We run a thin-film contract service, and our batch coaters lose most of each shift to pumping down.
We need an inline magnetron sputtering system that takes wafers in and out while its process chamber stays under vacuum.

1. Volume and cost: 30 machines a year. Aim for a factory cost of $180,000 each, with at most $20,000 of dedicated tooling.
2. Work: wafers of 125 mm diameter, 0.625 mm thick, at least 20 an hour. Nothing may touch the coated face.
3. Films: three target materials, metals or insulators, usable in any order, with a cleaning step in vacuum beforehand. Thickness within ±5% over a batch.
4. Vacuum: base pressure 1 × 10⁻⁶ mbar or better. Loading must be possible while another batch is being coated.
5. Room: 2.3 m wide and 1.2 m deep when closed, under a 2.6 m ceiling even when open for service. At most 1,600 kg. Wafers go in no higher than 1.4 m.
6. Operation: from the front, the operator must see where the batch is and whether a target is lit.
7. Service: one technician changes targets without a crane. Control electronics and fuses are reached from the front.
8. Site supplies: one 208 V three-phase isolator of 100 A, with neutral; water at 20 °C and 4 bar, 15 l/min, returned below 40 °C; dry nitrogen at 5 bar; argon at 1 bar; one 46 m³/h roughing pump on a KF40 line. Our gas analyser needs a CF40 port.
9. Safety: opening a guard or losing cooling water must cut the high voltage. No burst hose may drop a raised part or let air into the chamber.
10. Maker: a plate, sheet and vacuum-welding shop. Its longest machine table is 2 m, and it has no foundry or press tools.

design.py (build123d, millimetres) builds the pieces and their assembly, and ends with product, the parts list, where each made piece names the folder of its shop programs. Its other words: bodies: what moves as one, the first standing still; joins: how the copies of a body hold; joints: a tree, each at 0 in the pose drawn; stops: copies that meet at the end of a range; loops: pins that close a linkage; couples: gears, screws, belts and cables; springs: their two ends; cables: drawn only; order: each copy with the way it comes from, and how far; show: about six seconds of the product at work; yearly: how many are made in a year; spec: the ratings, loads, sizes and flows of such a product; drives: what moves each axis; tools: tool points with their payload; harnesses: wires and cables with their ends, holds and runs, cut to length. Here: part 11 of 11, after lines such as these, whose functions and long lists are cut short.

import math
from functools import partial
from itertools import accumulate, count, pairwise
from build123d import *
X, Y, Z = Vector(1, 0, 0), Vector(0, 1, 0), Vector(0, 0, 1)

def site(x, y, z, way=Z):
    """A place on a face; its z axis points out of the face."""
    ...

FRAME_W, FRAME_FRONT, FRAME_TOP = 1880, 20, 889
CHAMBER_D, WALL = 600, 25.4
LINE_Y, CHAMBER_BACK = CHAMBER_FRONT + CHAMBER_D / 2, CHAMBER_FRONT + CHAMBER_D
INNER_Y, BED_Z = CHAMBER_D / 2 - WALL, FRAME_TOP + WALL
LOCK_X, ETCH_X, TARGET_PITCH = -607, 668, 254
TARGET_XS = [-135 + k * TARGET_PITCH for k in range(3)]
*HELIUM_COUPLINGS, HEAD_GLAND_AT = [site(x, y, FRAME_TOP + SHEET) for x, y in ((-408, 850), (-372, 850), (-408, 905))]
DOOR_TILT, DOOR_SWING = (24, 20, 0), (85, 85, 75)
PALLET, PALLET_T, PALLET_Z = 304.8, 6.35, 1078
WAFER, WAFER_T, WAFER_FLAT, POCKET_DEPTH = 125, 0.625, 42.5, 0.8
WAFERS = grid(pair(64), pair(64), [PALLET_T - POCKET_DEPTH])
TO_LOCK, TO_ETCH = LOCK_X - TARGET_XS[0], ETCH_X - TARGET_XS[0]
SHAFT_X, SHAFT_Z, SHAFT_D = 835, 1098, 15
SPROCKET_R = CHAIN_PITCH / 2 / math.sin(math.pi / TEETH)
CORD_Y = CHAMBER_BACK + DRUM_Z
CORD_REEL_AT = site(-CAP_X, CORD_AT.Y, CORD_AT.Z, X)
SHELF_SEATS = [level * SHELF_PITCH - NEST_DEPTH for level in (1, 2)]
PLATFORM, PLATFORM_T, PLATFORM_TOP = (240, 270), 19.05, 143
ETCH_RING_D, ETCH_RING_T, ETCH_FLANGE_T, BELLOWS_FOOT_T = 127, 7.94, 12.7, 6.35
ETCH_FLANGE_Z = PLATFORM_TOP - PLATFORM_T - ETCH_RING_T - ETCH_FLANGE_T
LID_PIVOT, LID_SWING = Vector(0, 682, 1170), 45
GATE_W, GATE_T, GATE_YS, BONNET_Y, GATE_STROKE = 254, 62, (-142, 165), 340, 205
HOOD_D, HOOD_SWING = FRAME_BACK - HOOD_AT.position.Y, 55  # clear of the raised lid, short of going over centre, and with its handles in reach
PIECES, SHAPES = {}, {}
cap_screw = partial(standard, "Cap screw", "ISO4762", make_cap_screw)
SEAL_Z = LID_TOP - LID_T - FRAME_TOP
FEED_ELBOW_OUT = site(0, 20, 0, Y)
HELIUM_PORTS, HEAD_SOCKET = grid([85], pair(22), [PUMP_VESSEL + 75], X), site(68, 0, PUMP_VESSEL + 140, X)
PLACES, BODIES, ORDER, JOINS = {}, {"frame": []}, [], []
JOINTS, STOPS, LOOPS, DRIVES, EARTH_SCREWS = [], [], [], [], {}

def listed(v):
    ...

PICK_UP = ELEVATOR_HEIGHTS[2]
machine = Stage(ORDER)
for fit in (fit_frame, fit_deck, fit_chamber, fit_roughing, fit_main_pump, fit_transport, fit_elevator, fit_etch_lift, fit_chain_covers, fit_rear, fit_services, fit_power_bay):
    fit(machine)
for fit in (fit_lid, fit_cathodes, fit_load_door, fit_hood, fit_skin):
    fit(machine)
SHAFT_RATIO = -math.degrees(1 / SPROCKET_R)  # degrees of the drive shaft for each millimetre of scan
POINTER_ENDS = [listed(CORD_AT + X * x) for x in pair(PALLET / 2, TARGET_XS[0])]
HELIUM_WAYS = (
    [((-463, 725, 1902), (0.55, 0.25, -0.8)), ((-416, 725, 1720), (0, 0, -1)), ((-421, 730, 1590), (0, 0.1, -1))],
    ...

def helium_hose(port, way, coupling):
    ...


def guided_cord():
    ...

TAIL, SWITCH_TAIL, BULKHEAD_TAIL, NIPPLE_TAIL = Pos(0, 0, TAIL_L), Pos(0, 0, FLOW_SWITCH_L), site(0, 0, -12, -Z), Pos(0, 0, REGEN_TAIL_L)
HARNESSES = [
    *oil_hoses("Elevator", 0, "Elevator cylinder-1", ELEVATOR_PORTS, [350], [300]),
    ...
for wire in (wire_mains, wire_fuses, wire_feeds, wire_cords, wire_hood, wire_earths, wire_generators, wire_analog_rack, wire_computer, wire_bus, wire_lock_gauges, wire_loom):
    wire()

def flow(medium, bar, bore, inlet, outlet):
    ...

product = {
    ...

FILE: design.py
    "pieces": {name: PIECES[name] for name in PLACES},
    "bodies": BODIES,
    "joins": JOINS,
    "joints": JOINTS,
    "stops": STOPS,
    "loops": LOOPS,
    "drives": DRIVES,
    "couples": [
        {"follows": "drive shaft", "drive": "scan", "ratio": SHAFT_RATIO, "between": ["Drive sprocket-1", "Chain lug-1"]},  # through both chains
        {"follows": "front idler", "drive": "drive shaft", "between": ["Idler sprocket-1", "Drive sprocket-1"], "belt": "Chain-1"},
        {"follows": "rear idler", "drive": "drive shaft", "between": ["Idler sprocket-2", "Drive sprocket-2"], "belt": "Chain-2"},
        {"follows": "pointer", "drive": "drive shaft", "ratio": 1 / SHAFT_RATIO, "cable": True},
    ],
    # The edge-welded bellows is fast to its foot and to the etch flange, and stretches with the lift; it is drawn as a plain tube
    "springs": [{"copy": "Etch bellows-1", "from": ["frame", [ETCH_X, LINE_Y, BED_Z + BELLOWS_FOOT_T]], "to": ["etch lift", [ETCH_X, LINE_Y, FRAME_TOP + ETCH_FLANGE_Z]]}],
    # Supplies
    #   208 V three-phase, 50 A, 5 x 16 mm2 from the site by the rear panel: main breaker, main contactor (ON, OFF and stop buttons in its coil's line), bus bars and fuses in the power box
    #   208 V three-phase, 40 A, 4 x 10 mm2 from the same 100 A isolator at the site: the DC supply's own breaker and contactor, whose coil the power box feeds
    #   120 V from each phase and neutral, three groups of 10 A: analog rack 5.5 A and its fan; computer; monitor, tuner and gauge controller
    #   24 V, 6 A, from the analog rack's supply: scan motor, valve coils, switches, gauges and the pump's readout; the computer has a second one
    #   water, 12 l/min at 4 bar: feed manifold, the three cathodes in series and the etch platform, a flow switch in each return
    #   dry nitrogen at 5 bar for the valve bank and the lock's vent; argon, nitrogen and oxygen at 1 bar for the flow controllers
    #   a roughing pump of 46 m3/h at the KF40 port in the left rear panel
    # Loads, each with its drive and cable
    #   cathodes, 10 kW DC or 1.5 kW RF: DC supply (34 A) or RF generator (9 A, 4 x 2.5 mm2) and matching network, coax to the target selector, conduits
    #   etch platform, 1.5 kW RF: matching network, coax to the feed jack under the etch stem
    #   oil unit, 1.5 kW, 4 x 1.5 mm2: its three valves, its bypass and its starter (24 V, 10 x 0.25 mm2) work the elevator, the etch lift and the lid's hoist
    #   roughing pump, 5 A, which stands apart: 4 x 1.5 mm2
    #   scan motor, 24 V 2.5 A: bridge on the analog board, 2 x 0.75 mm2 screened, and 4 x 0.14 mm2 screened for its encoder
    #   cold heads, 1 A each: from the helium compressor, which stands apart, 4 x 1 mm2 and two helium hoses
    #   gates, throttle, roughing, vent and gas valves: air from the valve bank, its coils from the analog board, 15 x 0.25 mm2
    #   flow controllers and vacuum gauges: analog board and gauge controller, 0.14 to 0.5 mm2
    #   two scan sensors and seven height switches: analog board, 0.25 mm2
    #   hood, lid, both flow switches and the process gauge's contact: in series in the enable line of both generators, which the analog board reads
    #   load door's switch: it feeds the elevator's valve, and the analog board reads it before the lock is pumped; the generators run on while the sealed lock is open
    "cables": [
        *map(helium_hose, HELIUM_PORTS, HELIUM_WAYS, HELIUM_COUPLINGS[::-1]),  # the lock pump's helium hoses
        {"d": 1, "finish": "steel", "through": [["frame", listed(CORD_REEL_AT.position), listed(X)], ["pointer", POINTER_ENDS[0], listed(X)]]},
        {"d": 1, "finish": "steel", "through": [["pointer", POINTER_ENDS[1], listed(X)], *guided_cord(), ["drive shaft", [SHAFT_X + SPROCKET_R, CORD_Y, SHAFT_Z], listed(Z)]]},
    ],
    "harnesses": HARNESSES,
    "tools": [
        {"on": "Carrier-1", "at": [TARGET_XS[0], LINE_Y, PALLET_Z], "payload_kg": 5},
        {"on": "Elevator shelf-2", "at": [LOCK_X, LINE_Y, FRAME_TOP + SEAL_Z + SHELF_SEATS[1]], "payload_kg": 5},
        {"on": "Platform cover-1", "at": [ETCH_X, LINE_Y, FRAME_TOP + PLATFORM_TOP], "payload_kg": 5},
    ],
    "order": ORDER,
    "show": [
        {"move": {"load door": 90}, "seconds": 0.6},
        {"move": {"load door": 0, "middle door": 25}, "seconds": 0.5},
        {"move": {"lock gate": GATE_STROKE, "main gate": GATE_STROKE, "throttle": 90}, "seconds": 0.3},
        {"move": {"lock gate": 0, "main gate": 0, "elevator": PICK_UP, "hood": HOOD_SWING, "left door": DOOR_SWING[0] - DOOR_TILT[0]}, "seconds": 1.2},
        {"move": {"lid": LID_SWING, "scan": TO_LOCK}, "seconds": 1.2},
        {"move": {"scan": TO_ETCH}, "seconds": 1.7},
        {"move": {"etch lift": 45}, "seconds": 0.5},
    ],
    "spec": {
        "grams": 1400000,  # an estimate: without oil and water, the helium compressor and the roughing pump
        "volts": 208,
        "watts": 15000,
        "wafer": WAFER,
        "mbar": 7e-7,
        "bake_c": 80,
        "meets": ["Ar plasma", "N2", "O2"],
        "vacuum": ["Chamber floor-1", "Front wall-1", "Rear wall-1", "Left wall-1", "Right wall-1", "Chamber rim-1", "Lid-1", "Dome shell-1", "Dome head-1", "Load door-1", "Seal plate-1", "Pump neck-1"],
        "wetted": ["Cathode body-1", "Backing plate-1", "Water block-1", "Etch platform-1", "Water manifold-1"],
        "flows": [
            flow("water", 4, 7, ("Water bulkhead-1", BULKHEAD_TAIL), ("Water bulkhead-2", BULKHEAD_TAIL)),
            flow("water", 4, 4, ("Feed elbow-1", FEED_ELBOW_OUT), ("Feed elbow-2", FEED_ELBOW_OUT)),
            flow("water", 4, 9, ("Main water fitting-1", TAIL), ("Cathode water fitting-1", TAIL)),
            flow("argon", 1, 3.5, ("Weld gland-3", Pos(0, 0, 12)), ("Gas inlet-1", site(0, 0, -WALL, -Z))),
        ],
        "mates": [
            ["Analyser flange-1", "CF40 flange"],
            ["Drive port-1", "CF40 flange"],
            ["Stub KF40x65-1", "KF40 flange"],
            ["Stub KF40x65-2", "KF40 flange"],
            ["Stub KF40x65-3", "KF40 flange"],
            ["Stub KF25x65-1", "KF25 flange"],
            ["Stub KF25x65-2", "KF25 flange"],
            ["Gas inlet-1", "face seal 1/4 male"],
            ["Flow controller-1", "MFC foot"],
            ["Pallet-1", "wafer pocket 125", listed((Pos(TARGET_XS[0], LINE_Y, PALLET_Z) * WAFERS[0]).position), [0, 0, 1]],
        ],
    },
}
